**Background**

Owners of ground-mounted and flat-roof solar arrays lose yield to dust and bird droppings. Their cleaning crews now work with poles and buckets. We are a specialist maker selling through dealers, and we need a radio-controlled tracked robot that drives over the modules and washes them with a powered brush and water from a hose. Dealers repair it themselves, so wear parts should be standard and reachable. It is a middle-priced product, at 200 a year.

**Goals**

- Wash a strip at least 900 mm wide per pass, at 20 m/min or more.
- Work and turn on wet glass sloping up to 15 degrees, dragging its hose, and stay put when power is lost.
- Run 5.9 hours on what it carries, at 24 V and an average draw of 210 W. Batteries change in the field with one hand tool at most.
- Stop by itself at the array's edge, and stop all drives from one button on the machine.
- Keep the hose out from under the tracks.

**Constraints**

- Water arrives at 7 bar through an M22 hose union; the brush needs 19 L/min. The hose may pull 100 N in any direction.
- Module clamps stand up to 10 mm above the glass and must pass underneath.
- Its own weight, averaged over the contact area, may press on the glass with at most 6 kPa.
- Two people carry it: 50 kg at most. For the van it must fit 1,100 x 1,250 mm in plan, with the hose off.
- It lives outdoors in spray and sun, with metal up to 55 °C.
- We are a sheet-metal and machining shop. There is no budget for moulds, and our tumbler takes nothing longer than 400 mm.

The designer's answer:

## What the slope, the hose and the glass ask

I size for 43 kg, the sum of the pieces, although machines of this class suggest 37 kg. On 15 degrees the weight pulls back with 43 x 9.81 x sin 15 = 109 N. The hose adds 100 N, so the tracks must push 209 N before brush drag.

The hose also sets the worst bending. Whatever carries it clear of the tracks is a long lever, and over the array's edge the pull is straight down.

## Belts instead of wheels

Four wheels 100 mm wide, each with a contact patch about 20 mm long, would stand on 8,000 mm². That is 53 kPa, far over the limit. Two belts 90 mm wide, in contact over 480 mm, give 422 N / 86,400 mm² = 4.9 kPa. A moulded track needs a mould, so I take a stock T10 timing belt, 90 x 1,350, with a rough rubber face. Its guide rib runs in a groove in every wheel. Four rollers a side carry the lower run between drive wheel and idler.

The drive wheel has 44 teeth and is cut from pulley bar. Each turns at 50 r/min, so the belt runs at 0.44 x 50 = 22 m/min.

## Torque at the tracks

A 100 W motor at 3,000 r/min gives 0.32 N m. Through a 60:1 worm gearbox at about half efficiency that is 10 N m rated, and 18 N m at the peak. At the belt's pitch radius of 70 mm, two tracks push 286 N rated and 514 N peak. The climb needs 209 N; heavy brush drag may use some of the peak. Turning on the flat with a friction of 0.6 takes 422 x 0.6 x 0.48 / 4 = 30 N m, or 77 N a track, against 143 N rated. In a turn uphill the harder worked track needs 77 + 105 = 182 N, which takes part of its 257 N peak. A spring brake on each motor must hold the slope without power, 209 x 0.07 / 2 / 60 = 0.12 N m; its torque is still to be specified.

The belt is set cold to 300 N a strand. Wheels and plates are all aluminium and grow together, so I estimate that 30 K of warming adds less than 700 N. The shaft may then carry 2 kN. A 6003 bearing on the tub's side and a 6901 at the outer plate share it about equally, and the hollow-shaft gearbox carries little of it. The gearbox floats 0.5 mm round its spigot until it has centred on the shaft.

Idler bearings sit 0.02 mm tight in aluminium. On 35 mm that grip is lost about 50 K above room temperature, so 55 °C is safe at that size. N7 and the bearing's own tolerance can leave no grip at all, so the seats also need retaining compound.

## One wide brush that floats ahead

Two brushes, front and rear, would clean twice per pass, but a second head of about 8.5 kg takes 43 kg past the 50 kg limit. One brush of ten stock segments, 1,030 mm long and 120 mm across, sits ahead of the tracks, so the belts run on washed glass.

The head hangs on two 10 mm pins. A depth screw at each arm sets the bristles 15 mm into the glass. Fixed stops allow 7.4 degrees down and 18.9 up, however far the screws are backed off. At the lower stop the head's ends are still 13 mm above the glass, and the acetal runners under them 11 mm. Each runner slopes up about 15 mm at its nose and 11 to 12 mm at its tail, so that it can climb a clamp when the machine tips.

The frame is a 20 x 40 slotted profile, which takes arms, hood and end plates without welding. A 150 W motor with a 10:1 gearbox gives 4.3 N m at 300 r/min. It lies behind the beam and drives through a covered belt at the left end; in line with the brush it would add its own length to the width.

## A hose that swings overhead

A hose fixed to the tail would go under a belt at the first turn on the spot. I bring it in through a wand on a swivel, 301 mm above the glass. The stop button and the water tube, the next highest items, end at about 245 mm. The coupling ends 632 mm from the swivel, beyond the machine at both sides and astern. Only the front corners of the head reach farther.

In reverse the belts could still run onto slack hose. So a 5 mm bar on the tub's rear wall carries a strip brush behind each belt. Its stiff bristles end 2 mm above the glass, 5.5 mm below the middle of a 15 mm hose, and bend over clamps. A push of 100 N at the bar's end, 115 mm from the wall's edge, bends it with about 125 MPa.

Straight down, the hose loads the swivel with 100 x 0.632 = 63 N m; the weight of wand and coupling makes it about 66. Two 7003 angular contact bearings, back to back, have load centres 28 mm apart, so each takes about 2.35 kN of its 3 kN static rating. The wand is 9/16 x 1/8 inch tube in 304 and sees about 263 MPa. Annealed tube would bend, so it is bought 1/8 hard, with a yield of 515 MPa. The front lid is 3 mm thick, and a four-armed 5 mm plate beneath spreads the moment to four studs about halfway to the lid's corners. I estimate 95 MPa in the lid, to be tested.

Water leaves the swivel in a 10 mm tube for six deflector nozzles on the hood. Each passes 3.2 L/min at 3 bar, 19 L/min in all.

## Sheet, plate and bar at 200 a year

Tub, deck, lids, covers and hood are 5052 sheet, laser cut, bent where they need it and powder coated. The tub has no drain, because a hole would let spray in. Screws through its clearance holes have bonded seals, except the battery switch's two, which rely on the switch's own sealing washer. The deck closes on foam.

Track plates are laser-cut 6061, with bearing and spacer seats bored or reamed. Tub, deck, hood and track plates are too long for the tumbler, so their edges are broken on the mill. The bars of the strip brushes are laser-cut 6061 too, and the runners are milled from black acetal. Shafts, pins and axles are turned from 303 stainless. Motors, belts, bearings, brush segments, strip brushes and fittings are bought, so dealers can get them too.

## Power, stopping and the edge

Two 24 V, 26 Ah packs hold 1,248 Wh. Joined in parallel, a full pack would drive current into an empty one, so a changeover switch uses them in turn. Driver peaks of 11, 11 and 17 A add up to 39 A; with the electronics' own draw that is about the rating of each pack's 40 A fuse.

The stop button opens the supply to the contactor coil and the brakes: the drivers lose power and the brakes close. It is lit, and serves as the beacon.

Four ultrasonic sensors look down from the corner covers, 36 mm outboard of the belts and beyond the stretch that touches the glass. Their leads cross above the tracks in clips. The brush cable and water tube reach the head in loops that follow its float.

## Building and servicing it

The tub is welded first and takes the strip brushes. Inner plates, gear motors and shafts follow, then wheels and idlers. With the idler pushed forward, the endless belt slides on from the side and the outer plate closes the track. Electrics go in before the deck, and the head is built on a bench and pinned on. Packs and lids come last. A dealer changes a belt by taking off the corner covers and the outer plate. To change a battery, one hex key opens two lid screws; the packs' clamp has thumb screws.

## Check against the brief

- **Strip:** met, 1,030 mm for the 900 asked.
- **Speed:** met, 22 m/min against 20.
- **Slope:** met for torque, with part of the peak in a turn uphill. Grip is to be tested: 209 N on 407 N of normal load needs a friction of 0.51 on wet glass. A turn uphill is missed by the sum: 182 N on a track that carries 203 N needs 0.9, so tread or steering must change.
- **Running time:** not shown. 1,248 / 210 = 5.9 h holds only with the packs run flat, and leaves 9 Wh for cut-off and ageing, so larger packs are needed. The 210 W is to be measured.
- **Battery change:** met, one hex key, with the wand swung aside so that the lid can open.
- **Edge stop:** missed downhill, else to be tested. The front sensors lead the belt's contact by 34 mm and the rear ones by 28, or 21 with the idler drawn fully aft, so a stop from full speed needs up to 3.2 m/s², more when heading downhill: 3.2 + 2.5 = 5.7 m/s² asks a friction of 0.6 before any delay, and 43 kg could go over. The controller must hold reversing and spot turns to quarter speed. Going ahead, two sensors in front of the brush must first slow it to that. Stopping downhill then takes 3.2 / 16 + 2.5 = 2.7 m/s², a friction of 0.28, or with the hose pulling downhill 2.7 + 100 / 43 = 5.0 m/s² and 0.53, which the tread has yet to prove; the delay is to be tested. Where those two see the edge through the spray has to be found by trial, and their leads need a way of their own into the tub, because the head's plug has no pole left.
- **Stop button:** met for power, which all drives lose; the brush has no brake and runs down, for a time to be tested.
- **Hose clear of tracks:** met in turns, to be tested in reverse, and missed there while a belt's rear end stands on a clamp. The strip brushes are 100 mm wide for belts of 90, and meet the hose 7.5 - 2 = 5.5 mm below its middle, so they push it along; but hose may slip between the two, under the tub. A clamp under the belt's rear end lifts the bristles to about 2 + 10 = 12 mm, above the hose's middle, and slack hose can then pass under them to the belt. So the crew must take in the slack before reversing, and the miss stays open until the strip brushes span the tub and follow the glass. Driving toward the hose, which the brush must push ahead and not climb, is to be tested too. The runners don't help there: at the usual bristle depth the front of their soles stands about 16 mm above the glass and passes over a 15 mm hose.
- **Water:** 19 L/min by nozzle rating; the pressure loss is to be tested.
- **Hose pull:** met by calculation in bearings and wand. The swivel spindle has the least margin, about 177 MPa at its thread relief, and needs a proof load and a fatigue sum for that notch.
- **Clamps:** met on level glass with a new tread, 11 mm under the runners at the lowest setting. Wear of 1 mm uses up the room over a 10 mm clamp, so the lower stop must be set higher. Clamps in a belt's path are ridden over, which tilts the head; to be tested. One under the inner edge of a belt tips the machine over the other belt's outer edge, 394 mm away. The head's end, 342 mm beyond that edge, sinks by 10 x 342 / 394 = 9 mm. A bare end would be left with 4 mm and strike the next clamp. The runner is left with 2, so that clamp stands 8 mm above its sole and meets the nose on its slope of 15 mm, which lifts the head. One under each belt may set both runners on the glass, where they glide, and 10 mm of clamp still meets the slope. The lift asks about 70 N more push; whether wet glass gives it uphill is to be tested.
- **Pressure:** met on average, 4.9 kPa of 6. Peaks under single rollers are to be tested.
- **Mass:** met, about 43 kg at most, under 50. Each handle is sized for 210 N, half the weight; one may take it all if a carrier slips, so both must be proved at 422 N.
- **Plan size:** met, about 993 x 1,140 mm, with the wand turned diagonally over the brush. The sensors ahead of the brush may add 1,100 - 993 = 107 mm at most.
- **Heat:** met for idlers and rollers only once their seats have the compound. The drive shaft's 6003 is only 0.01 mm tight in its housing and loses that grip near 45 °C, but its outer ring stands still and the outer cup limits the shaft's end play. Heat in packs and electronics, and sealing against spray, are to be tested. For the sun, UV-stable grades of tube and outside plastics must be ordered.
- **Wear parts:** met but for the runners, which aren't standard: we mill them, and two screws hold each. Belts, bearings, seals, brush segments and strip brushes are stock, and the segments slide off once the roller is out and a spring pin is drawn.
- **Cost:** not costed; a middle price at 200 a year has to be worked out before release.

Three more weak spots are unsolved. The aerial sits on the left wall, below the deck, so radio range is shorter toward the right, and it may have to move above the deck; when the signal fails, the controller opens the contactor and closes the brakes. A blow at the far end of the wide head loads its slim beam hard, by how much is to be calculated. Bridging open gaps between arrays is not shown, because the head's weight lies ahead of the front wheels; the buyer must say whether it is needed.

The two sensors ahead of the brush aren't in the model that follows yet. I won't release it without them, the other changes named above, a tested radio cut-out, proven handles, and runners and strip brushes that have passed their tests.

design.py (build123d, millimetres) builds the pieces and their assembly, and ends with product, the parts list, where each made piece names the folder of its shop programs. Its other words: bodies: what moves as one, the first standing still; joins: how the copies of a body hold; joints: a tree, each at 0 in the pose drawn; stops: copies that meet at the end of a range; couples: gears, screws, belts and cables; rolls: how it runs on the floor; cables: drawn only; order: each copy with the way it comes from, and how far; show: about six seconds of the product at work; along: threaded on before the wire is fixed; beside: lies by the product; yearly: how many are made in a year; spec: the ratings, loads, sizes and flows of such a product; drives: what moves each axis; tools: tool points with their payload. Part 1 of 5:

FILE: design.py
"""Tracked solar panel washing robot. X forward, Y left, Z up; the glass is z = 0."""

import math
from contextlib import contextmanager
from functools import cache

from build123d import *


SIDES = (-1, 1)  # right, left
UP, DOWN, FORE, AFT, LEFT, RIGHT = (0, 0, 1), (0, 0, -1), (1, 0, 0), (-1, 0, 0), (0, 1, 0), (0, -1, 0)
ON_FLOOR = (Align.CENTER, Align.CENTER, Align.MIN)
HANGING = (Align.CENTER, Align.CENTER, Align.MAX)

# Screws: coarse pitch, clearance hole (ISO 273), hole for a clinch nut
PITCH = {3: 0.5, 4: 0.7, 5: 0.8, 6: 1.0}
CLEAR = {3: 3.4, 4: 4.5, 5: 5.5, 6: 6.6}
CLINCH_HOLE = {4: 5.4, 5: 6.4}
# Bonded seals, under the head of each screw that passes a clearance hole of the tub: bore, outside, inside of the steel ring; the hole is ISO 273 fine
BONDED_SEALS, BONDED_T, BONDED_LIP = {4: (4.5, 7, 5.4), 5: (5.7, 9, 6.8), 6: (6.7, 11, 8.25)}, 1, 0.15
SEALED_HOLE = {4: 4.3, 5: 5.3, 6: 6.4}
RIVET_HOLE, STANDOFF_HOLE = 6, 4.2
G14, G14_PITCH, G14_CORE, G18, G18_PITCH = 13.16, 1.337, 11.8, 9.73, 0.907  # ISO 228 pipe threads
TIGHT, TIGHT_IN_PLASTIC, SLIP, PILOT = 0.01, 0.09, 0.02, 0.05  # interference and play on the diameter
TIGHT_IN_WHEEL, SEAT_PLAY = {6202: 0.02, 6900: 0.015}, 0.01  # bearing seats in aluminium: N7, which grips up to 65 C, and H7 for an outer ring that slides in
CLIP_PLAY = 0.2  # room between a wheel and its circlip

# Tub and deck
TUB_L, TUB_W, TUB_T, TUB_LIP = 630, 276, 3, 22
TUB_Z = 31  # underside
DECK_Z, DECK_T = 170, 3
DECK_GASKET_T, DECK_GAP, DECK_SPACER_D = 5, 3, 8  # foam, drawn down onto a spacer at each screw
FLOOR_Z = TUB_Z + TUB_T
TUB_TOP = DECK_Z - DECK_T - DECK_GAP
WALL_X, WALL_Y = TUB_L / 2, TUB_W / 2
SEAM_GAP, RELIEF = 0.3, 0.5  # at the corners of folded boxes, which are welded shut and dressed
EDGE_BREAK = 0.3

# Corner covers
COVER_X, COVER_W, COVER_T = 232, 100, 2
COVER_ROOT, COVER_REACH, COVER_KNEE = 121.5, 284, 106
COVER_FOOT_Z, COVER_NOTCH_W, COVER_NOTCH_Z = 32, 58, 99  # foot behind the track plate
COVER_SCREW_DX, COVER_SCREW_Y, COVER_FOOT_SCREW_Z = 39, 127, 42
COVER_SCREW_XS = [end * COVER_X + way * COVER_SCREW_DX for end in SIDES for way in SIDES]
COVER_SCREWS = [(x, side * COVER_SCREW_Y) for x in COVER_SCREW_XS for side in SIDES]
NOSE_SCREWS = [(WALL_X - TUB_LIP / 2, side * 100) for side in SIDES]
TAB_L, TAB_W, TAB_T, TAB_TURN = 22, 10, 1, 45  # a tab under each nose screw holds the lanyards of a pivot pin and its R-clip

# Edge sensors: one on a plumb tab of each corner cover, 36 outboard of the track and beyond its footprint; a cone of 10 degrees a side is free down to the glass
EDGE_DX, EDGE_Y, EDGE_Z, EDGE_EYE_D = 39, 278, 114, 10  # the transducer
EDGE_L, EDGE_W, EDGE_H, EDGE_SCREW_DX, EDGE_SCREW_Z, EDGE_TAP, EDGE_LEAD_Z = 20, 12, 32, 6, 136, 8, 123
EDGE_TAB_W, EDGE_TAB_Z, EDGE_TAB_RELIEF, EDGE_NOTCH_L, EDGE_GLAND_X, EDGE_GLAND_Z = 22, 130, 2, 34, 275, 146
EDGE_BACK = EDGE_Y - EDGE_W / 2
# Two P-clips on flush studs under each cover hold the sensor's lead off the track
EDGE_LEAD_D, LEAD_CLIP_YS = 3, (182, 232)
LEAD_CLIP_W, LEAD_CLIP_T, LEAD_CLIP_BEND, LEAD_CLIP_LEGS, LEAD_CLIP_ARM, LEAD_CLIP_HOLE = 10, 1.2, 1, 2.6, 9.5, 4.4
LEAD_CLIP_UP = LEAD_CLIP_T + EDGE_LEAD_D / 2

# Lids, and the coamings that they close on
LID_L, LID_W, LID_H, LID_Z = 258, 240, 31, 202
LID_T, FRONT_LID_T = 2, 3  # the front lid carries the swivel
FRONT_LID_X, REAR_LID_X = 149, -173
LID_SCREW_DX, LID_SCREW_Z = 85, 186
COAMING_L, COAMING_W, COAMING_T, COAMING_R, COAMING_GAP = 214, 231, 2, 4, 1  # the front lid clears the chamfered rivet nuts by 0.5 a side
HATCH_L, HATCH_W = 204, 224
LID_GASKET_L, LID_GASKET_W, LID_GASKET_T, LID_GASKET_B, LID_GASKET_SET = 222, 233, 6, 10, 2  # foam, pressed in by a third
REAR_COAMING_H, FRONT_COAMING_H = [LID_Z - t - LID_GASKET_T + LID_GASKET_SET - DECK_Z for t in (LID_T, FRONT_LID_T)]
HINGE_L, HINGE_LEAF, HINGE_T, HINGE_R, HINGE_SCREW = 100, 22, 1.5, 3.5, 13.5
HINGE_X, HINGE_Z = REAR_LID_X + LID_L / 2 + HINGE_R, DECK_Z + HINGE_R
DECK_LEAF_YS, LID_LEAF_YS = (-42, 0, 42), (-26, 26)
LID_OPEN = 96
LID_POSTS = [(-292, side * 12.5) for side in SIDES]  # two screws draw the battery lid down onto posts, outside its seal
LID_POST_L, LID_SCREW_L = LID_Z - LID_T - DECK_Z, 10

# Handles and rear sensor bracket
HANDLE_X, HANDLE_SPAN, HANDLE_D, HANDLE_R, HANDLE_RISE, HANDLE_TAIL = 34, 88, 10, 15, 26, 8
HANDLE_Z, HANDLE_HOLE, POST_D, POST_L, POST_EYE = 153, 5.3, 18, 29, 21  # fingers have 18 between bar and deck
HANDLE_XS = [HANDLE_X + way * HANDLE_SPAN / 2 for way in SIDES]
BRACKET_Z, BRACKET_L, BRACKET_W, BRACKET_H, BRACKET_T = 145, 53, 60, 16, 3
BRACKET_SCREWS = [(side * 23, 153) for side in SIDES]
SONAR_L, SONAR_W, SONAR_H, SONAR_X, SONAR_SCREW_DX, SONAR_SCREW_Y = 36, 46, 18, -348, 13, 16
GLAND_Z = 131.5

# Track belt: T10 (DIN 7721) with a guide rib and a rough-top face
BELT_PITCH, BELT_TEETH, BELT_W, BELT_Y = 10, 135, 90, 197
BELT_BACK, BELT_LAND, BELT_TOOTH_H, BELT_TOOTH_ROOT, BELT_TOOTH_TIP = 1, 1, 2.5, 5.3, 3.5
TREAD_T, TREAD_DEPTH, TREAD_LANES, TREAD_STUDS = 4, 2, 10, 160
RIB_W, RIB_H, GROOVE_W, GROOVE_DEPTH = 9, 3.5, 11, 5  # beyond the belt's teeth
WHEEL_TEETH, WHEEL_W = 44, 76
GAP_W, GAP_DEPTH, GAP_ANGLE, GAP_TIP_R, GAP_ROOT_R = 6.6, 3.4, 50, 0.8, 0.6  # tooth gap of a T10 pulley, DIN 7721 form N
WHEEL_R, IDLER_R = WHEEL_TEETH * BELT_PITCH / (2 * math.pi), 54  # at the belt's pitch line
WHEEL_RECESS_D, WHEEL_RECESS, WHEEL_HOLE_D, WHEEL_HOLE_R, WHEEL_HOLES = 122, 24, 25, 43, 8
IDLER_RECESS_D, IDLER_RECESS, IDLER_HOLE_D, IDLER_HOLE_R, IDLER_BORE = 92, 16, 20, 32, 29
PITCH_Z = TREAD_T + BELT_BACK
TOOTH_TOP = BELT_LAND + BELT_TOOTH_H
RUN_GUESS = (BELT_PITCH * BELT_TEETH - math.pi * (WHEEL_R + IDLER_R)) / 2
BELT_RUN = RUN_GUESS - (WHEEL_R - IDLER_R) ** 2 / RUN_GUESS
BELT_SLOPE = 2 * math.atan((WHEEL_R - IDLER_R) / BELT_RUN)
DRIVE_X, DRIVE_Z = 237, PITCH_Z + WHEEL_R
IDLER_X, IDLER_Z = DRIVE_X - BELT_RUN, PITCH_Z + IDLER_R
WHEEL_Y0, WHEEL_Y1 = BELT_Y - WHEEL_W / 2, BELT_Y + WHEEL_W / 2

# Track frame
PLATE_T, PLATE_END, PLATE_Z0, PLATE_Z1, PLATE_CORNER = 5, 284, 18, 84, 38
OUTER_EAR_Z, INNER_EAR_Z = 102, 116
INNER_Y = WALL_Y + PLATE_T  # the two faces that look at the wheels
OUTER_Y = 2 * BELT_Y - INNER_Y
AXLE_L, AXLE_D, AXLE_TAP = OUTER_Y - INNER_Y, 10, 14
ROLLER_XS, ROLLER_Z = (-150, -50, 50, 150), 27
ROLLER_D, ROLLER_BORE = 2 * (ROLLER_Z - PITCH_Z - TOOTH_TOP), 20
SPACER_XS, SPACER_Z, SPACER_D = (-167, -17, 133), 74, 12
SPACER_SPIGOT_D, SPACER_SPIGOT, SPACER_TAP = 9, 4, 18  # the spigots line up both plates
WINDOW_XS, WINDOW_Z, WINDOW_L, WINDOW_H = (-100, 0, 100), 51, 84, 22  # they lighten the inner plate
PLATE_SCREW = (-268, 88)
SLOT_AFT, SLOT_FORE, IDLER_PIN_D, COLLAR_D, COLLAR_L, COLLAR_SEAT = 7, 18, 10, 20, 12, 5.5  # the belt's rib passes over the rims with the idler 15 forward
JACK_X, JACK_BLOCK, JACK_BLOCK_H, JACK_SCREW_DZ, JACK_L = -212, 12, 36, 12, 35
DRAW_X, DRAW_L = -270, 50  # a hex key reaches the draw screw from astern, between tub and belt
# A bar on the tub's rear wall carries a strip brush behind each belt, below the way of the draw screw and its key
HOSE_BAR_Z, HOSE_BAR_H, HOSE_BAR_T, HOSE_BAR_Y0, HOSE_BAR_Y1, HOSE_BAR_SCREW_YS = 42, 22, 5, 56, 247, (66, 104)
HOSE_BAR_SCREWS = [(side * y, HOSE_BAR_Z) for side in SIDES for y in HOSE_BAR_SCREW_YS]
SWEEP_L, SWEEP_BACK_H, SWEEP_BACK_T, SWEEP_SCREW_DX, SWEEP_GAP = 100, 20, 6, 35, 2  # the bristles end 2 above the glass

# Ball bearings (ISO 15): bore, outside, width, outside of the inner ring
BEARINGS = {6003: (17, 35, 10, 23), 6202: (15, 35, 11, 21.4), 6900: (10, 22, 6, 13.8), 6901: (12, 24, 6, 15.8), 6902: (15, 28, 7, 19.2), 7003: (17, 35, 10, 23)}
# Circlips (DIN 471): thickness, groove diameter, ring width, lug height
CIRCLIPS = {10: (1, 9.6, 1.8, 3.3), 15: (1, 14.3, 2.2, 3.6), 17: (1, 16.2, 2.3, 3.8), 18: (1.2, 17, 2.4, 3.9)}
BORE_CLIP_T, BORE_CLIP_GROOVE = 1.5, 37  # DIN 472, for a bore of 35
# Parallel keys (DIN 6885 A): by width, depth in the shaft and in the hub; then width and length of each
KEYS = {5: (3, 2.3), 6: (3.5, 2.8)}
GEARBOX_KEY, WHEEL_KEY, PULLEY_KEY = (5, 40), (6, 25), (5, 20)

# Track drive: a size 30 worm gearbox with a hollow shaft
GEARBOX_FACE, GEARBOX_SPIGOT_D, GEARBOX_SPIGOT, GEARBOX_PAD_D, GEARBOX_PCD, GEARBOX_TAP = 29, 55, 2.5, 75, 65, 11
GEARBOX_HALF, GEARBOX_TOP, WORM_Z, WORM_FLANGE, GEARBOX_BORE = 40, 57, 30, 55, 14
GEARBOX_FLOAT = 0.5  # its spigot is free in the tub's wall, so that it centres on the drive shaft
MOTOR_SQUARE, MOTOR_CORNER, TRACK_MOTOR_L, BRAKE_D, BRAKE_L = 57, 11.5, 95, 56, 32
MOTOR_GASKET_T, MOTOR_GASKET_SET, MOTOR_LEAD_X = 0.8, 0.09, 120
GEARBOX_Y = WALL_Y - TUB_T - MOTOR_GASKET_T + MOTOR_GASKET_SET - GEARBOX_FACE
GEARBOX_BOLTS = [(a * GEARBOX_PCD / math.sqrt(8), b * GEARBOX_PCD / math.sqrt(8)) for a in SIDES for b in SIDES]
HOUSING_D, HOUSING_FLANGE, HOUSING_BOSS_D, HOUSING_L, HOUSING_SPIGOT_D, HOUSING_SPIGOT = 78, 7, 46, 16, 40, 4.5
SEAL_BORE, SEAL_D, SEAL_W = 15, 26, 7  # DIN 3760; its land is 2 smaller than the bearing's seat, so the bearing passes without touching it
CUP_D, CUP_L, CUP_SPIGOT_D, CUP_SPIGOT, CUP_SCREW_R, END_FLOAT = 44, 11, 20, 5, 17, 0.2
SHAFT_Y0, SHAFT_Y1, SHAFT_COLLAR_D, SHOULDER_D, WHEEL_BORE = 74, 254, 21, 15, 18
LAND_END = INNER_Y + HOUSING_L - BEARINGS[6003][2] - 1

# Head mount
PIVOT_X, PIVOT_Z, PIVOT_D, ARM_Y, ARM_T, BUSH_D = 362, 72, 10, 112, 8, 12
MOUNT_CHEEK, MOUNT_W, MOUNT_H, MOUNT_BACK, MOUNT_BRIDGE, MOUNT_NOSE_R = 15, 28, 80, 9, 35, 14
MOUNT_GAP, MOUNT_POCKET_R, MOUNT_SCREW_DZ, MOUNT_SCREW_IN, MOUNT_TAP = 60, 6, 22, 8, 14
PIN_L, PIN_KNOB_D, PIN_KNOB_L, PIN_NECK_D, PIN_NECK_Z, PIN_NECK_L, PIN_CLIP, PIN_CLIP_HOLE = 31, 16, 22, 11, 4, 12, 25.6, 2.2
MOUNT_Y = ARM_Y - ARM_T / 2 - 1.2 - MOUNT_CHEEK  # inboard face
TAIL_L, TAIL_LOW, TAIL_TOP, TAIL_FLAT, TAIL_R, DEPTH_SCREW_DX, DEPTH_SCREW_L = 30, 22, 26.6, 14, 2, -20, 25
# The arm's tail meets the mount's lower bridge as the head lifts, and its upper bridge at 20 of bristle depth, however far the depth screws are backed off
HEAD_LIFT, HEAD_SINK = [round(math.degrees(math.asin((MOUNT_GAP / 2 - TAIL_R) / math.hypot(TAIL_L - TAIL_R, z - TAIL_R)) - math.atan2(z - TAIL_R, TAIL_L - TAIL_R)), 1) for z in (TAIL_LOW, TAIL_TOP)]

# Head frame: a 20 x 40 profile with slots of 6
BEAM_X, BEAM_Z, BEAM_W, BEAM_H, BEAM_L = 426, 54, 20, 40, 1080
SLOT_W, SLOT_LIP, SLOT_INNER, SLOT_DEPTH, BEAM_CORE, BEAM_TAP = 6.2, 1.8, 11, 6.1, 4.2, 15
SLOT_ZS = [BEAM_Z + way * BEAM_H / 4 for way in SIDES]
BEAM_REAR, BEAM_FRONT, BEAM_END = BEAM_X - BEAM_W / 2, BEAM_X + BEAM_W / 2, BEAM_L / 2
ANGLE_LEG, ANGLE_T, ANGLE_L, ANGLE_HOLE = 25, 3, 34, 15
END_T = 8
IDLE_PLATE = [(414, 32, 2), (533, 34, 14), (533, 77, 6), (414, 77, 2)]  # without their runners, both ends of the head stay 13 above the glass at full bristle depth
DRIVE_PLATE_L, DRIVE_PLATE_H, DRIVE_PLATE_TILT, BEARING_LIP_D = 196, 66, 3, 24
DRIVE_PLATE = Location((442, 66), DRIVE_PLATE_TILT)  # its middle, as x and z; it lies nose up
CASE_T, CASE_H, CASE_PLAY, CASE_TAP = 1.5, 44, 0.3, 8
CASE_SCREW_DXS, CASE_SCREW_DZ = (-2, 58), 16
# Runners under both ends of the head: their soles lie level, 11 above the glass, at full bristle depth, and slope up fore and aft to climb a clamp
IDLE_RUNNER = [(460, 58, 3), (460, 36, 1), (484, 26.3, 4), (540, 33.6, 4), (564, 52, 2), (564, 58, 2)]
DRIVE_RUNNER = [(-36, -34.8, 0), (-36, -36.3, 0), (-14, -45.9, 4), (104, -36.9, 4), (130, -19, 2), (130, -10, 2), (100, -10, 2), (100, -34.8, 0)]  # in the frame of the belt case
RUNNER_T, RUNNER_SINK, RUNNER_SCREWS = 16, 3, [(470, 46), (496, 46)]  # idle end
RUNNER_W, RUNNER_SEAT = CASE_H + 4, 2  # drive end; the two screws under the belt case hold it

# Hood and spray line
HOOD_T, HOOD_L, HOOD_R, HOOD_FOOT_Z, HOOD_KNEE_Z, HOOD_NECK, HOOD_LIP = 1.5, 1079, 92, 36, 72, 5, 42
HOOD_RISE, HOOD_FALL = 66, 43  # slopes of its rear and front edges
HOOD_SCREW_YS = (-350, -175, 0, 175, 350)
HOOD_TANGENT = HOOD_R * math.tan(math.radians(HOOD_RISE + HOOD_FALL) / 2)
LIP_WAY = Vector(math.cos(math.radians(HOOD_FALL)), 0, -math.sin(math.radians(HOOD_FALL)))
LIP_NORMAL = Vector(-LIP_WAY.Z, 0, LIP_WAY.X)
HOOD_PEAK = Vector(BEAM_FRONT, 0, HOOD_KNEE_Z) + Vector(math.cos(math.radians(HOOD_RISE)), 0, math.sin(math.radians(HOOD_RISE))) * (HOOD_NECK + HOOD_TANGENT)
SPRAY_LINE = HOOD_PEAK + LIP_WAY * (HOOD_TANGENT + 27)
TUBE_D, TUBE_BORE, TUBE_UP = 10, 7, 16.5  # the tube runs straight through stand-off clips and doesn't sag to the hood
TEE_D, TEE_HALF, TEE_STOP, COLLAR_RING, TEE_FLATS, TEE_HEX_H, TEE_THREAD = 17, 21, 6, 6, 16, 5.5, 7  # ordinary push-in fittings with a G1/4 stud
NOZZLE_YS, CLIP_YS, CLIP_ARM, HOOD_HOLE = (108, 312, 475), (210, 440), 13, 13.5
HOLDER_FLATS, HOLDER_L, HOLDER_TAP, HOLDER_STUD, HOLDER_BORE = 17, 19.5, 9, 6, 5  # an adapter from G1/4 to G1/8 under the hood holds fitting and nozzle
NOZZLE_D, NOZZLE_L, NOZZLE_JET, NOZZLE_FLANGE_D, NOZZLE_FLANGE = 7, 11.5, 6.5, 8.4, 1.5
NOZZLE_CAP_FLATS, NOZZLE_CAP_THREAD = 14, 5  # the cap clamps the nozzle 1 before it would meet the holder's hexagon

# Brush. It stands with its bristles just on the glass; the depth screws let it down by up to 20.
BRUSH_X, BRUSH_D, BRUSH_Z = 516, 120, 60
WORK_SINK = 5.6  # degrees, for the usual bristle depth of 15
SEGMENTS, SEGMENT_L, SEGMENT_HUB_D, TUFT_ROWS, TUFTS = 10, 103, 50, 8, 40
CORE_W, CORE_T, CORE_L, CORE_PIN_D, CORE_PIN_L = 30, 3, 1052, 5, 40
CORE_BORE, CORE_BORE_L, SEGMENT_BORE = 25, 62, 30.5  # both allow for an extruded tube that is 0.3 off its size
CORE_PIN_Y = SEGMENTS * SEGMENT_L / 2 + CORE_PIN_D / 2 + 0.7  # the segments have room to grow
STUB_PLUG, STUB_TIGHT, STUB_COLLAR_D, STUB_COLLAR, STUB_HOLLOW_D, STUB_HOLLOW = 60, 0.06, 29, 2, 18, 56
STUB_SQUARE, STUB_SQUARE_L, STUB_NECK_D, STUB_NECK_L = 23.6, 12, 23, 5  # the square enters the core first: it clocks the stub, and drives the core
STUB_PIN_HOLE = 8  # the spring pin holds the segments and grips the core alone; it passes the stub 1.5 clear all round
STUB_FOOT = CORE_L / 2 - STUB_PLUG - STUB_NECK_L - STUB_SQUARE_L
STUB_FLOAT, DRIVE_SHOULDER_D = 0.5, 19  # end float for the lengths of beam and core
IDLE_SHOULDER_Y, IDLE_STUB_END, DRIVE_STUB_END = BEAM_END - CUP_L - STUB_FLOAT, 544, 580
PULLEY_TEETH, PULLEY_PITCH, PULLEY_L, PULLEY_HUB_L, PULLEY_Y, BRUSH_BELT_TEETH, BRUSH_BELT_W = 24, 5, 28, 8, 552, 78, 15  # HTD 5M
BRUSH_CENTRES = (BRUSH_BELT_TEETH - PULLEY_TEETH) * PULLEY_PITCH / 2
BRUSH_MOTOR_Z = 63
BRUSH_MOTOR_X = BRUSH_X - math.sqrt(BRUSH_CENTRES ** 2 - (BRUSH_MOTOR_Z - BRUSH_Z) ** 2)
BRUSH_KEY_Y = PULLEY_Y + PULLEY_L / 2
PLANET_D, PLANET_FLANGE, PLANET_RING, PLANET_L, PLANET_SPIGOT_D, PLANET_PCD, PLANET_SLOT = 60, 10, 36, 72, 50, 70, 3  # a size 60 flange gearbox
PLANET_SHAFT_D, PLANET_SHAFT_L, PLANET_KEY_L = 14, 35, 25
PLANET_BOLTS = [(a * PLANET_PCD / math.sqrt(8), b * PLANET_PCD / math.sqrt(8)) for a in SIDES for b in SIDES]
BRUSH_MOTOR_L, BRUSH_CAP_D, BRUSH_CAP_L, BRUSH_CAP_RECESS_D, BRUSH_CAP_RIBS, BRUSH_TIE_R = 85, 52, 16, 42, 3, 29
BRUSH_TIES = [(a * BRUSH_TIE_R / math.sqrt(2), b * BRUSH_TIE_R / math.sqrt(2), -PLANET_L - BRUSH_MOTOR_L) for a in SIDES for b in SIDES]
LEAD_BOX_T, LEAD_BOX_H, LEAD_BOX_L, LEAD_BOX_Z = 13, 32, 40, -118  # on the motor's rear side

# Swivel, wand and stop button
BASE_W, BASE_T, BASE_R, BASE_SCREW, BOSS_W, BOSS_R, BOSS_H, OUTLET_Z = 90, 12, 10, 28, 26, 4, 46, 23
BASE_HOLE_AT, BASE_HOLE_D, BASE_HOLE_DEPTH = (-12, -39), 5, 3
BASE_TAP, BASE_DRILL, OUTLET_TAP, OUTLET_DRILL, WATER_BORE = 15, 17.5, 9, 16, 8
FOOT_TAP, FOOT_DRILL, FOOT_SEAL_D, FOOT_SEAL_DEPTH = 9.3, 10.6, 9.5, 1.2  # a ring of 6 x 1.5 seals each hole of the lid
THUMB_SEAL_D = 8.5  # a ring of 5 x 1.5 under each thumb screw seals its shank
# The hose may pull 100 N in any direction; straight down that is 66 N m at the swivel, and lid, bearings and wand are sized for it
BACKING_T, BACKING_W, BACKING_WAIST, BACKING_WAIST_R, BACKING_STUD, LID_STUD_L = 5, 156, 104, 45, 68, 16  # four arms lead that moment to flush studs about halfway to the lid's corners
SPINDLE_THREAD, SPINDLE_PITCH, SPINDLE_THREAD_L, NECK_D, NECK_FLATS, NECK_TOP, RACE_SHOULDER_D = 18, 1.5, 14, 24, 22, 1, 21
HEAD_Z, HEAD_D, HEAD_H, WAND_Z = 256, 40, 58, 301
SPINDLE_FOOT, SPINDLE_RELIEF, SPINDLE_RELIEF_D, FLATS_Z, FLATS_W = LID_Z + BOSS_H - HEAD_Z, 2.5, 15.8, 4.5, 6
HEAD_SEAT, HEAD_RELIEF_D, HEAD_RELIEF_Z, NOSE_D, NOSE_Z, CHAMBER_D, CHAMBER_Z = 3.5, 30, 32, 14, 37, 11, 45
# Two 7003 AC bearings stand back to back: their load centres lie 28 apart, so each takes 2.3 kN of the 3 that it bears
SWIVEL_SPACER_D, SWIVEL_SPACER_BORE, SWIVEL_SPACER_L = 34.8, 31.5, 6  # between the outer rings, faced to leave the pair no end play
HEAD_SHOULDER = HEAD_SEAT + 2 * BEARINGS[7003][2] + SWIVEL_SPACER_L
O_RING_Z, O_RING_GROOVE_D, O_RING_GROOVE_W = 34.6, 10.6, 2.8  # for a ring of 10 x 2
WAND_D, WAND_BORE = 25.4 * 9 / 16, 25.4 * 5 / 16  # hydraulic tube 9/16 x 1/8 inch, cold drawn 1/8 hard: it yields at 515 MPa, and the hose asks 265 at most
WAND_THREAD, WAND_THREAD_L, WAND_TIP, WAND_ANGLE = 14, 14, 525, 224
WAND_SEAT_D, WAND_TIGHT, WAND_ROOT, WAND_PORT_D = 14, 0.04, -16, 7  # its plain end is pressed through the head to the floor of an H7 bore, with its port over the spindle
WAND_SEAT_L = HEAD_D / 2 - WAND_ROOT
SLEEVE_D, SLEEVE_COLLAR_D, SLEEVE_BORE, SLEEVE_L, SLEEVE_SEAT, SLEEVE_TIGHT = 17, 18, 14.5, 9, 4, 0.04
WAND_RING_CORD, WAND_RING_W = 1.8, 2.4  # the sleeve shuts in a ring of 14 x 1.8 that seals the wand
WAND_WAY = Vector(math.cos(math.radians(WAND_ANGLE)), math.sin(math.radians(WAND_ANGLE)), 0)
COUPLING_L, COUPLING_ROOT, COUPLING_PITCH, HOSE_D = 120, WAND_TIP - WAND_THREAD_L + 1, 1.5, 15
STOP_X, STOP_Y, STOP_D, STOP_BASE, STOP_HEAD, STOP_TRAVEL, STOP_STUD_DY, STOP_STUD_L = 239, 72, 70, 18, 22, 4, 22, 10
STOP_GASKET_T, STOP_Z, STOP_LEAD_HOLE, STOP_GUIDE_D, STOP_GUIDE_H, STOP_STEM_D = 1, LID_Z + 0.8, 10, 64, 25, 20

# Batteries and electrics
PACK_X, PACK_Y, PACK_L, PACK_W, PACK_H, PACK_PLUG_DX = -192, 42.75, 150, 85, 128, -55
GRIP_L, GRIP_W, GRIP_DEPTH, GRIP_BAR, GRIP_BAR_T = 76, 68, 24, 20, 6  # a bar over a pocket, in the middle of each pack
TRAY_T, TRAY_W, TRAY_H, BAR_T, BAR_W, PAD_T, PACK_POST_Y, PACK_POST_L = 2, 200, 25, 6, 30, 3, 89.8, 130
PACK_Z = FLOOR_Z + TRAY_T
PACK_TOP = PACK_Z + PACK_H
PANEL_X, PANEL_W, PANEL_T, PANEL_FOOT, SHELF_Z, SHELF_L = -40, 220, 2, 30, 150, 70  # PANEL_X is its front face
PANEL_STUDS = [(PANEL_X + 18, side * 100) for side in SIDES]
SHELF_X, FUSE_BOX_W, FUSE_NECK_Y, FUSE_NECK_D, FUSE_BOX_SCREW_Y = -90, 110, -15, 14, 62
LOGIC_FUSE_X, LOGIC_FUSE_Y, LOGIC_FUSE_SCREW_DX = -85, -88, 17
ISOLATOR_Y, ISOLATOR_Z, ISOLATOR_TURN, ISOLATOR_D, ISOLATOR_L, ISOLATOR_NECK_D = 68, 98, 40, 44, 36, 22  # in the rear wall, its knob outside
ISOLATOR_SCREW_R, ISOLATOR_FLANGE = 29, 8
GROMMETS, GROMMET_HOLE = [(LOGIC_FUSE_Y, 124), (FUSE_NECK_Y - 3, 58)], 16
CONTACTOR_Y, CONTACTOR_Z, FUSE_BLOCK_Y, FUSE_BLOCK_Z, CONTACTOR_SCREW_DZ, FUSE_BLOCK_SCREW_DY = -25, 110, 50, 105, 26, 37
DRIVER_L, DRIVER_W, DRIVER_H, DRIVER_BASE, DRIVER_STUD = 96, 62, 28, 3, 54
DRIVERS = [(MOTOR_LEAD_X, -34, 180), (MOTOR_LEAD_X, 34, 0), (245, 0, -90)]  # x, y and turn: right, left, brush
DRIVER_STUDS = [(x + way * DRIVER_STUD * round(math.cos(math.radians(turn))), y + way * DRIVER_STUD * round(math.sin(math.radians(turn)))) for x, y, turn in DRIVERS for way in SIDES]
DAIS_X, DAIS_L, DAIS_W, DAIS_T, DAIS_POST_L = 130, 184, 116, 2, 80  # the electronics plate; its screws and the board's lie under the front hatch
DAIS_POSTS = [(DAIS_X + a * 76, b * 51) for a in SIDES for b in SIDES]
DAIS_Z = FLOOR_Z + DAIS_POST_L
BOARD_X, BOARD_L, BOARD_W, BOARD_T, BOARD_R, BOARD_HOLE, BOARD_LIFT, RECEIVER_X = 118, 140, 90, 1.6, 3, 3.2, 8, 206
BOARD_TOP = DAIS_Z + BOARD_LIFT + BOARD_T
BOARD_HOLES = [(a * (BOARD_L / 2 - 5), b * (BOARD_W / 2 - 5)) for a in (-1, 0, 1) for b in SIDES]
BOARD_PLUGS = {
    "left brake": (-50, 38), "stop": (-35, 38), "rear left edge": (-19, 38), "beacon": (13, 38), "left driver": (30, 38), "front left edge": (49, 38),
    "right brake": (-50, -38), "sonar": (-35, -38), "rear right edge": (-19, -38), "right driver": (30, -38), "front right edge": (49, -38),
    "supply": (-62, -14), "contactor": (-62, 14), "receiver": (62, -14), "brush driver": (62, 14)}
WALL_CLIP_X, WALL_CLIP_Z, WALL_CLIP_UP = -55, 137, 10
VENT_X, AERIAL_X, FITTING_Z = -205, -95, 144  # on the left wall
SOCKET_Y, SOCKET_Z, PLUG_L = 50, 141, 38
TRANSMITTER_AT, TRANSMITTER_TURN = (95, 780), -58


# ---------------------------------------------------------------- sketches and cutters that many pieces share

def at(x, y, z, up=UP, ahead=None):
    """A place whose z axis points along up."""
    return Plane((x, y, z), x_dir=ahead or (FORE if abs(up[0]) < 0.5 else LEFT), z_dir=up).location


def out(side, x, y, z):
    """A place on the right (-1) or left (1) side whose z axis points outboard."""
    return at(x, side * y, z, (0, side, 0))


def inward(side, x, y, z):
    return at(x, side * y, z, (0, -side, 0))


def on_lip(y, along=0, above=0):
    """A place on the hood's front lip."""
    return Plane(SPRAY_LINE + Vector(0, y, 0) + LIP_WAY * along + LIP_NORMAL * above, x_dir=LIP_WAY, z_dir=LIP_NORMAL).location


def outline(corners, plane=Plane.XY):
    """A polygon through corners (x, y, radius)."""
    with BuildSketch(plane) as sketch:
        Polygon(*[c[:2] for c in corners], align=None)
        for x, y, radius in corners:
            if radius:
                fillet(sketch.vertices().sort_by_distance((x, y, 0))[0], radius)
    return sketch.sketch


def folded(points, t, plane, radii=None):
    """The section of a bent sheet. The metal lies to the left of the points; bends have an inside radius of t unless radii are given."""
    face = [Vector(*p) for p in points]
    ways = [(b - a).normalized() for a, b in zip(face, face[1:])]
    near, far = [(*points[0], 0)], [(face[0].X - ways[0].Y * t, face[0].Y + ways[0].X * t, 0)]
    for p, a, b, r in zip(face[1:], ways, ways[1:], radii or [t] * len(points)):
        left, shift = a.cross(b).Z > 0, (a + b) * (t / (1 + a.dot(b)))
        near.append((p.X, p.Y, r + t if left else r))
        far.append((p.X - shift.Y, p.Y + shift.X, r if left else r + t))
    ends = [(*points[-1], 0), (face[-1].X - ways[-1].Y * t, face[-1].Y + ways[-1].X * t, 0)]
    return outline(near + ends + far[::-1], plane)


def turned(*corners):
    """The half section of a round piece through corners (diameter, z) or (diameter, z, chamfer)."""
    with BuildSketch(Plane.XZ) as sketch:
        Polygon(*[(c[0] / 2, c[1]) for c in corners], align=None)
        for d, z, size in (c for c in corners if len(c) == 3):
            chamfer(sketch.vertices().sort_by_distance((d / 2, z, 0))[0], size)
    return sketch.sketch


def groove(d, floor_d, z, width):
    """Corners of a groove that starts at z, for turned()."""
    return (d, z), (floor_d, z), (floor_d, z + width), (d, z + width)


def drill_point(d):
    return d / 2 / math.tan(math.radians(59))


def tapped(d, depth, pitch=None, drilled=None):
    """Cutter for a blind tapped hole along -z, drilled three pitches deeper unless that depth is given."""
    pitch = pitch or PITCH[d]
    core, floor = d - pitch, -(drilled or depth + 3 * pitch)
    with BuildPart() as cutter:
        revolve(turned((0, floor - drill_point(core)), (core, floor), (core, -depth), (d, -depth), (d, 0), (0, 0)), Axis.Z)
    return cutter.part


def key_slot(size, shaft_d, z):
    """The outline of a closed keyway on the +x side of a shaft, at its floor."""
    width, length = size
    with BuildSketch(Plane.YZ.offset(shaft_d / 2 - KEYS[width][0])) as sketch:
        with Locations((0, z)):
            SlotOverall(length, width - TIGHT, rotation=90)
    return sketch.sketch


def keyed_bore(d, width):
    with BuildSketch() as sketch:
        Circle(d / 2)
        Rectangle(d / 2 + KEYS[width][1], width, align=(Align.MIN, Align.CENTER))
    return sketch.sketch


def hexagon(flats, z=0):
    with BuildSketch(Plane.XY.offset(z)) as sketch:
        RegularPolygon(flats / 2, 6, major_radius=False)
    return sketch.sketch


def folded_box(length, width, height, t):
    """An open box folded from one sheet, its floor on z = 0."""
    relieved = 2 * t + RELIEF
    channel = lambda span, plane: folded([(-span / 2, height), (-span / 2, 0), (span / 2, 0), (span / 2, height)], t, plane)
    with BuildPart() as box:
        extrude(channel(width, Plane.YZ), length / 2 - relieved, both=True)
        extrude(channel(length, Plane.XZ), width / 2 - relieved, both=True)
        with Locations(*[(0, side * (width - t) / 2, relieved) for side in SIDES]):
            Box(length, t, height - relieved, align=ON_FLOOR)
        with Locations(*[(end * (length - t) / 2, 0, relieved) for end in SIDES]):
            Box(t, width - 2 * (t + SEAM_GAP), height - relieved, align=ON_FLOOR)
    return box.part


# ---------------------------------------------------------------- body

def make_tub():
    """Floor and side walls, with lips for the deck. Stands on the product's origin."""
    both = lambda spots: [out(side, x, WALL_Y, z) for side in SIDES for x, z in spots]
    floor = lambda spots: [(x, y, TUB_Z) for x, y in spots]
    holes = [
        (SEALED_HOLE[6], both([(x, SPACER_Z) for x in SPACER_XS])),
        (SEALED_HOLE[5], both([PLATE_SCREW])),
        (CLINCH_HOLE[5], both([(x, HANDLE_Z) for x in HANDLE_XS]) + [(x, y, TUB_TOP) for x, y in COVER_SCREWS]),
        (SEALED_HOLE[4], both([(WALL_CLIP_X, WALL_CLIP_Z)])),
        (12.3, [out(1, VENT_X, WALL_Y, FITTING_Z)] + both([(end * EDGE_GLAND_X, EDGE_GLAND_Z) for end in SIDES])),
        (CLEAR[6], [out(1, AERIAL_X, WALL_Y, FITTING_Z)]),
        (4, floor(DRIVER_STUDS + DAIS_POSTS + PANEL_STUDS)),
        (5, floor([(PACK_X, side * PACK_POST_Y) for side in SIDES]))]
    half = [(WALL_Y, TUB_Z), (WALL_Y, TUB_TOP), (WALL_Y - TUB_LIP, TUB_TOP)]
    with BuildPart() as tub:
        extrude(folded([(-y, z) for y, z in half[::-1]] + half, TUB_T, Plane.YZ), WALL_X - TUB_T, both=True)
        for d, places in holes:
            with Locations(*places):
                Hole(d / 2, TUB_T)
        with BuildSketch(Plane.XZ):  # seats for the gearboxes, notched for their bolts
            with Locations((DRIVE_X, DRIVE_Z)):
                Circle(GEARBOX_SPIGOT_D / 2 + GEARBOX_FLOAT)
                for turn in (-45, 45):
                    SlotCenterToCenter(GEARBOX_PCD, CLEAR[6], rotation=turn)
        extrude(amount=WALL_Y, both=True, mode=Mode.SUBTRACT)
    return tub.part


def end_wall(holes):
    """Welded over an end of the tub, its reliefs filled; the outer face lies on x = 0. Holes are (diameter, places as y and z)."""
    lip, knee = WALL_Y - TUB_LIP - SEAM_GAP, TUB_TOP - 2 * TUB_T
    with BuildPart() as wall:
        with BuildSketch(Plane.YZ):
            with Locations((0, (TUB_Z + TUB_TOP) / 2)):
                RectangleRounded(TUB_W, TUB_TOP - TUB_Z, 2 * TUB_T)
            with Locations((0, knee - TUB_T / 2)):
                Rectangle(2 * (lip + TUB_T), TUB_LIP, align=(Align.CENTER, Align.MIN), mode=Mode.SUBTRACT)
        extrude(amount=-TUB_T)
        extrude(folded([(0, knee - TUB_T), (0, TUB_TOP), (-TUB_LIP, TUB_TOP)], TUB_T, Plane.XZ), lip, both=True)
        for d, places in holes:
            with Locations(*[at(0, y, z, FORE) for y, z in places]):
                Hole(d / 2, TUB_T)
    return wall.part


MOUNT_SCREWS = [(side * (MOUNT_Y + MOUNT_SCREW_IN), PIVOT_Z + way * MOUNT_SCREW_DZ) for side in SIDES for way in SIDES]


def make_front_wall():
    with BuildPart() as wall:
        add(end_wall([(SEALED_HOLE[6], MOUNT_SCREWS), (20.3, [(SOCKET_Y, SOCKET_Z)])]))
        with Locations(*[(x - WALL_X, y, TUB_TOP) for x, y in NOSE_SCREWS]):
            Hole(CLINCH_HOLE[5] / 2, TUB_T)
    return wall.part


ISOLATOR_AT = at(TUB_T - WALL_X, ISOLATOR_Y, ISOLATOR_Z, AFT) * Rot(0, 0, -ISOLATOR_TURN)
ISOLATOR_SCREWS = [ISOLATOR_AT * Pos(way * ISOLATOR_SCREW_R, 0, TUB_T) for way in SIDES]


def make_rear_wall():
    """It stands turned round, so its y is the product's -y."""
    switch_screws = [(-place.position.Y, place.position.Z) for place in ISOLATOR_SCREWS]
    return end_wall([(CLINCH_HOLE[4], BRACKET_SCREWS + HOSE_BAR_SCREWS), (12.3, [(0, GLAND_Z)]), (ISOLATOR_NECK_D + 0.3, [(-ISOLATOR_Y, ISOLATOR_Z)]), (CLEAR[4], switch_screws)])


def make_deck_gasket():
    with BuildPart() as gasket:
        with BuildSketch():
            RectangleRounded(TUB_L - 2 * TUB_T, TUB_W - 2 * TUB_T, 3)
            RectangleRounded(TUB_L - 2 * TUB_LIP, TUB_W - 2 * TUB_LIP, 3, mode=Mode.SUBTRACT)
            with Locations(*COVER_SCREWS, *NOSE_SCREWS):
                Circle(DECK_SPACER_D / 2, mode=Mode.SUBTRACT)
        extrude(amount=DECK_GASKET_T)
    return gasket.part


def make_deck():
    with BuildPart() as deck:
        with BuildSketch():
            RectangleRounded(TUB_L, TUB_W, 2)
            with Locations((FRONT_LID_X, 0), (REAR_LID_X, 0)):
                RectangleRounded(HATCH_L, HATCH_W, 6, mode=Mode.SUBTRACT)
            with Locations(*COVER_SCREWS, *NOSE_SCREWS):
                Circle(CLEAR[5] / 2, mode=Mode.SUBTRACT)
            with Locations(*[(HINGE_X + HINGE_SCREW, y) for y in DECK_LEAF_YS]):
                Circle(CLINCH_HOLE[4] / 2, mode=Mode.SUBTRACT)
            with Locations(*LID_POSTS):
                Circle(4 / 2, mode=Mode.SUBTRACT)
        extrude(amount=DECK_T)
    return deck.part


def coaming(height):
    """Flat bar bent to a frame, butted and welded in the middle of its front wall."""
    x, y, gap = COAMING_L / 2, COAMING_W / 2, COAMING_GAP / 2
    with BuildPart() as frame:
        extrude(folded([(x, gap), (x, y), (-x, y), (-x, -y), (x, -y), (x, -gap)], COAMING_T, Plane.XY, [COAMING_R] * 4), height)
    return frame.part


def make_rear_coaming():
    return coaming(REAR_COAMING_H)


def make_front_coaming():
    with BuildPart() as frame:
        add(coaming(FRONT_COAMING_H))
        with Locations(*[out(side, way * LID_SCREW_DX, COAMING_W / 2, LID_SCREW_Z - DECK_Z) for side in SIDES for way in SIDES]):
            Hole(RIVET_HOLE / 2, COAMING_T)
    return frame.part


def plain_lid(t):
    """Its top lies on z = 0. The holes in its skirts lie outside the seal."""
    with BuildPart() as lid:
        add(folded_box(LID_L, LID_W, LID_H, t), rotation=(180, 0, 0))
        with Locations(*[out(side, way * LID_SCREW_DX, LID_W / 2, LID_SCREW_Z - LID_Z) for side in SIDES for way in SIDES]):
            Hole(CLEAR[4] / 2, t)
    return lid.part


def make_front_lid():
    with BuildPart() as lid:
        add(plain_lid(FRONT_LID_T))
        with GridLocations(2 * BASE_SCREW, 2 * BASE_SCREW, 2, 2):
            Hole(CLEAR[5] / 2, FRONT_LID_T)
        with Locations(*BACKING_STUDS):
            Hole(4 / 2, FRONT_LID_T)
        with Locations((STOP_X - FRONT_LID_X, STOP_Y)):
            Hole(STOP_LEAD_HOLE / 2, FRONT_LID_T)
            with GridLocations(0, 2 * STOP_STUD_DY, 1, 2):
                Hole(CLEAR[4] / 2, FRONT_LID_T)
    return lid.part


def make_rear_lid():
    with BuildPart() as lid:
        add(plain_lid(LID_T))
        with Locations(*[at(LID_L / 2, y, HINGE_Z + HINGE_SCREW - LID_Z, FORE) for y in LID_LEAF_YS]):
            Hole(CLINCH_HOLE[4] / 2, LID_T)
        with Locations(*[(x - REAR_LID_X, y) for x, y in LID_POSTS]):
            Hole(CLEAR[4] / 2, LID_T)
    return lid.part


def make_lid_gasket():
    with BuildPart() as gasket:
        with BuildSketch():
            RectangleRounded(LID_GASKET_L, LID_GASKET_W, COAMING_R + COAMING_T)
            RectangleRounded(LID_GASKET_L - 2 * LID_GASKET_B, LID_GASKET_W - 2 * LID_GASKET_B, 2, mode=Mode.SUBTRACT)
        extrude(amount=LID_GASKET_T)
    return gasket.part


def make_corner_cover():
    """The front left cover, its middle on x = 0; turned round, it serves the rear right corner."""
    top, lean = DECK_Z + COVER_T, Vector(0, COVER_REACH - OUTER_Y, DECK_Z + COVER_T - COVER_KNEE).normalized()
    tab_root = Vector(COVER_W / 2, OUTER_Y, COVER_KNEE) + lean * (EDGE_BACK - OUTER_Y) / lean.Y
    notch_top, tab_top = [tab_root + lean * k * EDGE_TAB_RELIEF for k in (1, 2)]
    with BuildPart() as cover:
        extrude(folded([(OUTER_Y, COVER_FOOT_Z), (OUTER_Y, COVER_KNEE), (COVER_REACH, top), (COVER_ROOT, top)], COVER_T, Plane.YZ), COVER_W / 2, both=True)
        fillet(cover.edges().filter_by(Axis.Y).group_by(Axis.Z)[0], 10)
        with BuildSketch(Plane.XZ.offset(-OUTER_Y)):
            RectangleRounded(COVER_NOTCH_W, 2 * COVER_NOTCH_Z, 12)
            with Locations(*[(way * COVER_SCREW_DX, COVER_FOOT_SCREW_Z) for way in SIDES]):
                Circle(CLINCH_HOLE[5] / 2)
        extrude(amount=COVER_T, mode=Mode.SUBTRACT)
        with Locations(*[(way * COVER_SCREW_DX, COVER_SCREW_Y, top) for way in SIDES]):
            Hole(CLEAR[5] / 2, COVER_T)
        with Locations(*[(EDGE_DX - LEAD_CLIP_ARM, y, top) for y in LEAD_CLIP_YS]):  # for the flush studs
            Hole(4 / 2, COVER_T)
        with BuildSketch(Plane(notch_top, x_dir=lean, z_dir=lean.cross(Vector(FORE)))):  # the edge sensor's tab is cut from the skirt; its lead passes the notch
            Rectangle(EDGE_NOTCH_L + EDGE_TAB_RELIEF, EDGE_TAB_W + EDGE_TAB_RELIEF, align=(Align.MAX, Align.MAX))
        extrude(amount=-COVER_T, mode=Mode.SUBTRACT)
        extrude(folded([(EDGE_BACK, EDGE_TAB_Z), (EDGE_BACK, tab_root.Z), (tab_top.Y, tab_top.Z)], COVER_T, Plane.YZ.offset(COVER_W / 2)), EDGE_TAB_W, dir=AFT)
        with Locations(*[out(1, EDGE_DX + way * EDGE_SCREW_DX, EDGE_BACK, EDGE_SCREW_Z) for way in SIDES]):
            Hole(CLEAR[3] / 2, COVER_T)
    return cover.part


def make_mirrored_cover():
    """For the rear left and the front right corner."""
    with BuildPart() as cover:
        add(make_corner_cover())
        mirror(about=Plane.YZ, mode=Mode.REPLACE)
    return cover.part


def make_handle():
    """Stands in the XZ plane; its two cross holes lie on z = 0."""
    x = HANDLE_SPAN / 2
    with BuildPart() as handle:
        with BuildLine(Plane.XZ):
            FilletPolyline((-x, -HANDLE_TAIL), (-x, HANDLE_RISE), (x, HANDLE_RISE), (x, -HANDLE_TAIL), radius=HANDLE_R)
        with BuildSketch(Plane.XY.offset(-HANDLE_TAIL)):
            with Locations((-x, 0)):
                Circle(HANDLE_D / 2)
        sweep()
        chamfer(handle.edges().group_by(Axis.Z)[0], 0.5)
        with Locations(at(-x, 0, 0, LEFT), at(x, 0, 0, LEFT)):
            Hole(HANDLE_HOLE / 2, HANDLE_D)
    return handle.part


def make_handle_post():
    with BuildPart() as post:
        revolve(turned((CLEAR[5], 0), (POST_D, 0, 0.5), (POST_D, POST_L, 1.5), (CLEAR[5], POST_L)), Axis.Z)
        with Locations(at(0, 0, POST_EYE, LEFT)):
            Hole(HANDLE_D / 2 + 0.05, POST_D)
    return post.part


def make_sensor_bracket():
    """Its origin is the corner between its shelf's top and the tub's rear wall; its flange stands up."""
    sonar = SONAR_X + WALL_X
    with BuildPart() as bracket:
        extrude(folded([(-BRACKET_L, -BRACKET_T), (0, -BRACKET_T), (0, BRACKET_H)], BRACKET_T, Plane.XZ), BRACKET_W / 2, both=True)
        fillet(bracket.edges().filter_by(Axis.Z).group_by(Axis.X)[0], 5)
        with Locations(*[(x, side * SONAR_SCREW_Y) for x in (sonar - SONAR_SCREW_DX, -13) for side in SIDES]):
            Hole(CLEAR[3] / 2, BRACKET_T)
        with Locations(*[at(0, y, z - BRACKET_Z, AFT) for y, z in BRACKET_SCREWS]):
            Hole(CLEAR[4] / 2, BRACKET_T)
    return bracket.part


def make_hose_bar():
    """Its x is the distance from the robot's middle plane; turned over, it serves the other side."""
    with BuildPart() as bar:
        with BuildSketch():
            with Locations(((HOSE_BAR_Y0 + HOSE_BAR_Y1) / 2, 0)):
                RectangleRounded(HOSE_BAR_Y1 - HOSE_BAR_Y0, HOSE_BAR_H, 4)
            with Locations(*[(y, 0) for y in HOSE_BAR_SCREW_YS]):
                Circle(CLEAR[4] / 2, mode=Mode.SUBTRACT)
            with Locations(*[(BELT_Y + way * SWEEP_SCREW_DX, 0) for way in SIDES]):  # M4 for the strip brush
                Circle(4 / 2, mode=Mode.SUBTRACT)
        extrude(amount=HOSE_BAR_T)
    return bar.part


def make_battery_tray():
    x = PACK_L / 2 + 2 * TRAY_T
    with BuildPart() as tray:
        extrude(folded([(-x, TRAY_H), (-x, 0), (x, 0), (x, TRAY_H)], TRAY_T, Plane.XZ), TRAY_W / 2, both=True)
        fillet(tray.edges().filter_by(Axis.X).group_by(Axis.Z)[-1], 4)
        with GridLocations(0, 2 * PACK_POST_Y, 1, 2):
            Hole(CLEAR[5] / 2)
    return tray.part


def make_battery_bar():
    with BuildPart() as bar:
        with BuildSketch():
            RectangleRounded(BAR_W, TRAY_W, 6)
            with GridLocations(0, 2 * PACK_POST_Y, 1, 2):
                Circle(CLEAR[5] / 2, mode=Mode.SUBTRACT)
        extrude(amount=BAR_T)
    return bar.part


def make_battery_pad():
    with BuildPart() as pad:
        with BuildSketch():
            RectangleRounded(BAR_W - 2, 2 * PACK_W - 10, 3)
        extrude(amount=PAD_T)
    return pad.part


def make_switch_panel():
    """A Z of sheet on the product's origin: foot on the floor, upright for contactor and fuse block, shelf for the main fuses and the logic fuse."""
    back, under = PANEL_X - PANEL_T, SHELF_Z - PANEL_T
    with BuildPart() as panel:
        extrude(folded([(back - SHELF_L, under), (back, under), (back, FLOOR_Z), (back + PANEL_FOOT, FLOOR_Z)], PANEL_T, Plane.XZ), PANEL_W / 2, both=True)
        for d, places in [
                (CLEAR[4], [(x, y, FLOOR_Z) for x, y in PANEL_STUDS]),
                (FUSE_NECK_D + 1, [(SHELF_X, FUSE_NECK_Y, SHELF_Z), (LOGIC_FUSE_X, LOGIC_FUSE_Y, SHELF_Z)]),
                (GROMMET_HOLE, [at(PANEL_X, y, z, FORE) for y, z in GROMMETS]),
                (CLINCH_HOLE[4], SHELF_SCREWS + PANEL_SCREWS)]:
            with Locations(*places):
                Hole(d / 2, PANEL_T)
    return panel.part


SHELF_SCREWS = [at(SHELF_X, side * FUSE_BOX_SCREW_Y, SHELF_Z) for side in SIDES] + [at(LOGIC_FUSE_X + way * LOGIC_FUSE_SCREW_DX, LOGIC_FUSE_Y, SHELF_Z) for way in SIDES]

PANEL_SCREWS = [at(PANEL_X, CONTACTOR_Y, CONTACTOR_Z + way * CONTACTOR_SCREW_DZ, FORE) for way in SIDES] + [at(PANEL_X, FUSE_BLOCK_Y + way * FUSE_BLOCK_SCREW_DY, FUSE_BLOCK_Z, FORE) for way in SIDES]


def make_electronics_plate():
    with BuildPart() as plate:
        with BuildSketch():
            RectangleRounded(DAIS_L, DAIS_W, 6)
            with Locations(*[(x - DAIS_X, y) for x, y in DAIS_POSTS]):
                Circle(CLEAR[4] / 2, mode=Mode.SUBTRACT)
            with Locations(*[(BOARD_X - DAIS_X + x, y) for x, y in BOARD_HOLES]):
                Circle(STANDOFF_HOLE / 2, mode=Mode.SUBTRACT)
        extrude(amount=DAIS_T)
    return plate.part


def make_controller_board():
    with BuildPart() as board:
        with BuildSketch():
            RectangleRounded(BOARD_L, BOARD_W, BOARD_R)
            with Locations(*BOARD_HOLES):
                Circle(BOARD_HOLE / 2, mode=Mode.SUBTRACT)
        extrude(amount=BOARD_T)
    return board.part


# ---------------------------------------------------------------- tracks

JACK_SCREWS, DRAW_SCREWS = [[(x, IDLER_Z + way * JACK_SCREW_DZ) for way in SIDES] for x in (JACK_X, DRAW_X)]


def track_plate(ear_z, holes):
    """Lies flat, with the product's x and z as its x and y. Holes are (diameter, places)."""
    step = COVER_X - COVER_W / 2
    half = [(PLATE_END, PLATE_Z0, PLATE_CORNER), (PLATE_END, ear_z, 8), (step, ear_z, 3), (step, PLATE_Z1, 3)]
    shared = [(CLEAR[6], [(x, ROLLER_Z) for x in ROLLER_XS]), (SPACER_SPIGOT_D, [(x, SPACER_Z) for x in SPACER_XS])]
    with BuildPart() as plate:
        extrude(outline(half + [(-x, z, r) for x, z, r in half[::-1]]), PLATE_T)
        with BuildSketch():
            with Locations((IDLER_X + (SLOT_FORE - SLOT_AFT) / 2, IDLER_Z)):
                SlotCenterToCenter(SLOT_FORE + SLOT_AFT, IDLER_PIN_D + 0.2)
            for d, places in shared + holes:
                with Locations(*places):
                    Circle(d / 2)
        extrude(amount=PLATE_T, mode=Mode.SUBTRACT)
    return plate.part


def make_inner_plate():
    with BuildPart() as plate:
        add(track_plate(INNER_EAR_Z, [(HOUSING_SPIGOT_D, [(DRIVE_X, DRIVE_Z)]), (CLEAR[6], [(DRIVE_X + x, DRIVE_Z + z) for x, z in GEARBOX_BOLTS]), (5, [PLATE_SCREW]), (4, DRAW_SCREWS)]))
        with BuildSketch():
            with Locations(*[(x, WINDOW_Z) for x in WINDOW_XS]):
                SlotOverall(WINDOW_L, WINDOW_H)
        extrude(amount=PLATE_T, mode=Mode.SUBTRACT)
    return plate.part


def make_outer_plate():
    return track_plate(OUTER_EAR_Z, [(CUP_SPIGOT_D, [(DRIVE_X, DRIVE_Z)]), (CLEAR[5], [(DRIVE_X - CUP_SCREW_R, DRIVE_Z)] + [(x, COVER_FOOT_SCREW_Z) for x in COVER_SCREW_XS]), (4, JACK_SCREWS)])


def pulley_bar():
    """The section of stock T10 pulley bar, with a tooth gap on +x."""
    tip, slope = WHEEL_R - BELT_LAND, math.tan(math.radians(GAP_ANGLE / 2))
    half = [(tip - GAP_DEPTH, GAP_W / 2 - GAP_DEPTH * slope), (tip + 1, GAP_W / 2 + slope)]
    with BuildSketch() as bar:
        Circle(tip)
        with PolarLocations(0, WHEEL_TEETH):
            Polygon(*[(x, -y) for x, y in half], *half[::-1], align=None, mode=Mode.SUBTRACT)
        roots = bar.vertices().filter_by(lambda corner: Vector(corner).length < tip - 1)
        fillet(bar.vertices().filter_by(lambda corner: Vector(corner).length > tip - 1), GAP_TIP_R)
        fillet([bar.vertices().sort_by_distance(root)[0] for root in roots], GAP_ROOT_R)
    return bar.sketch


def make_drive_wheel():
    d, hub0, hub1 = 2 * WHEEL_R, WHEEL_RECESS, WHEEL_W - WHEEL_RECESS
    guide = groove(d, d - 2 * (TOOTH_TOP + GROOVE_DEPTH), (WHEEL_W - GROOVE_W) / 2, GROOVE_W)
    with BuildPart() as wheel:
        extrude(pulley_bar(), WHEEL_W)
        revolve(turned((WHEEL_BORE, hub0, 0.5), (WHEEL_RECESS_D, hub0), (WHEEL_RECESS_D, 0), (d, 0), *guide, (d, WHEEL_W), (WHEEL_RECESS_D, WHEEL_W), (WHEEL_RECESS_D, hub1), (WHEEL_BORE, hub1, 0.5)),
                Axis.Z, mode=Mode.INTERSECT)
        with BuildSketch():
            with PolarLocations(WHEEL_HOLE_R, WHEEL_HOLES):
                Circle(WHEEL_HOLE_D / 2)
            with Locations((WHEEL_BORE / 4, 0)):
                Rectangle(WHEEL_BORE / 4 + KEYS[WHEEL_KEY[0]][1], WHEEL_KEY[0], align=(Align.MIN, Align.CENTER))
        extrude(amount=WHEEL_W, mode=Mode.SUBTRACT)
    return wheel.part
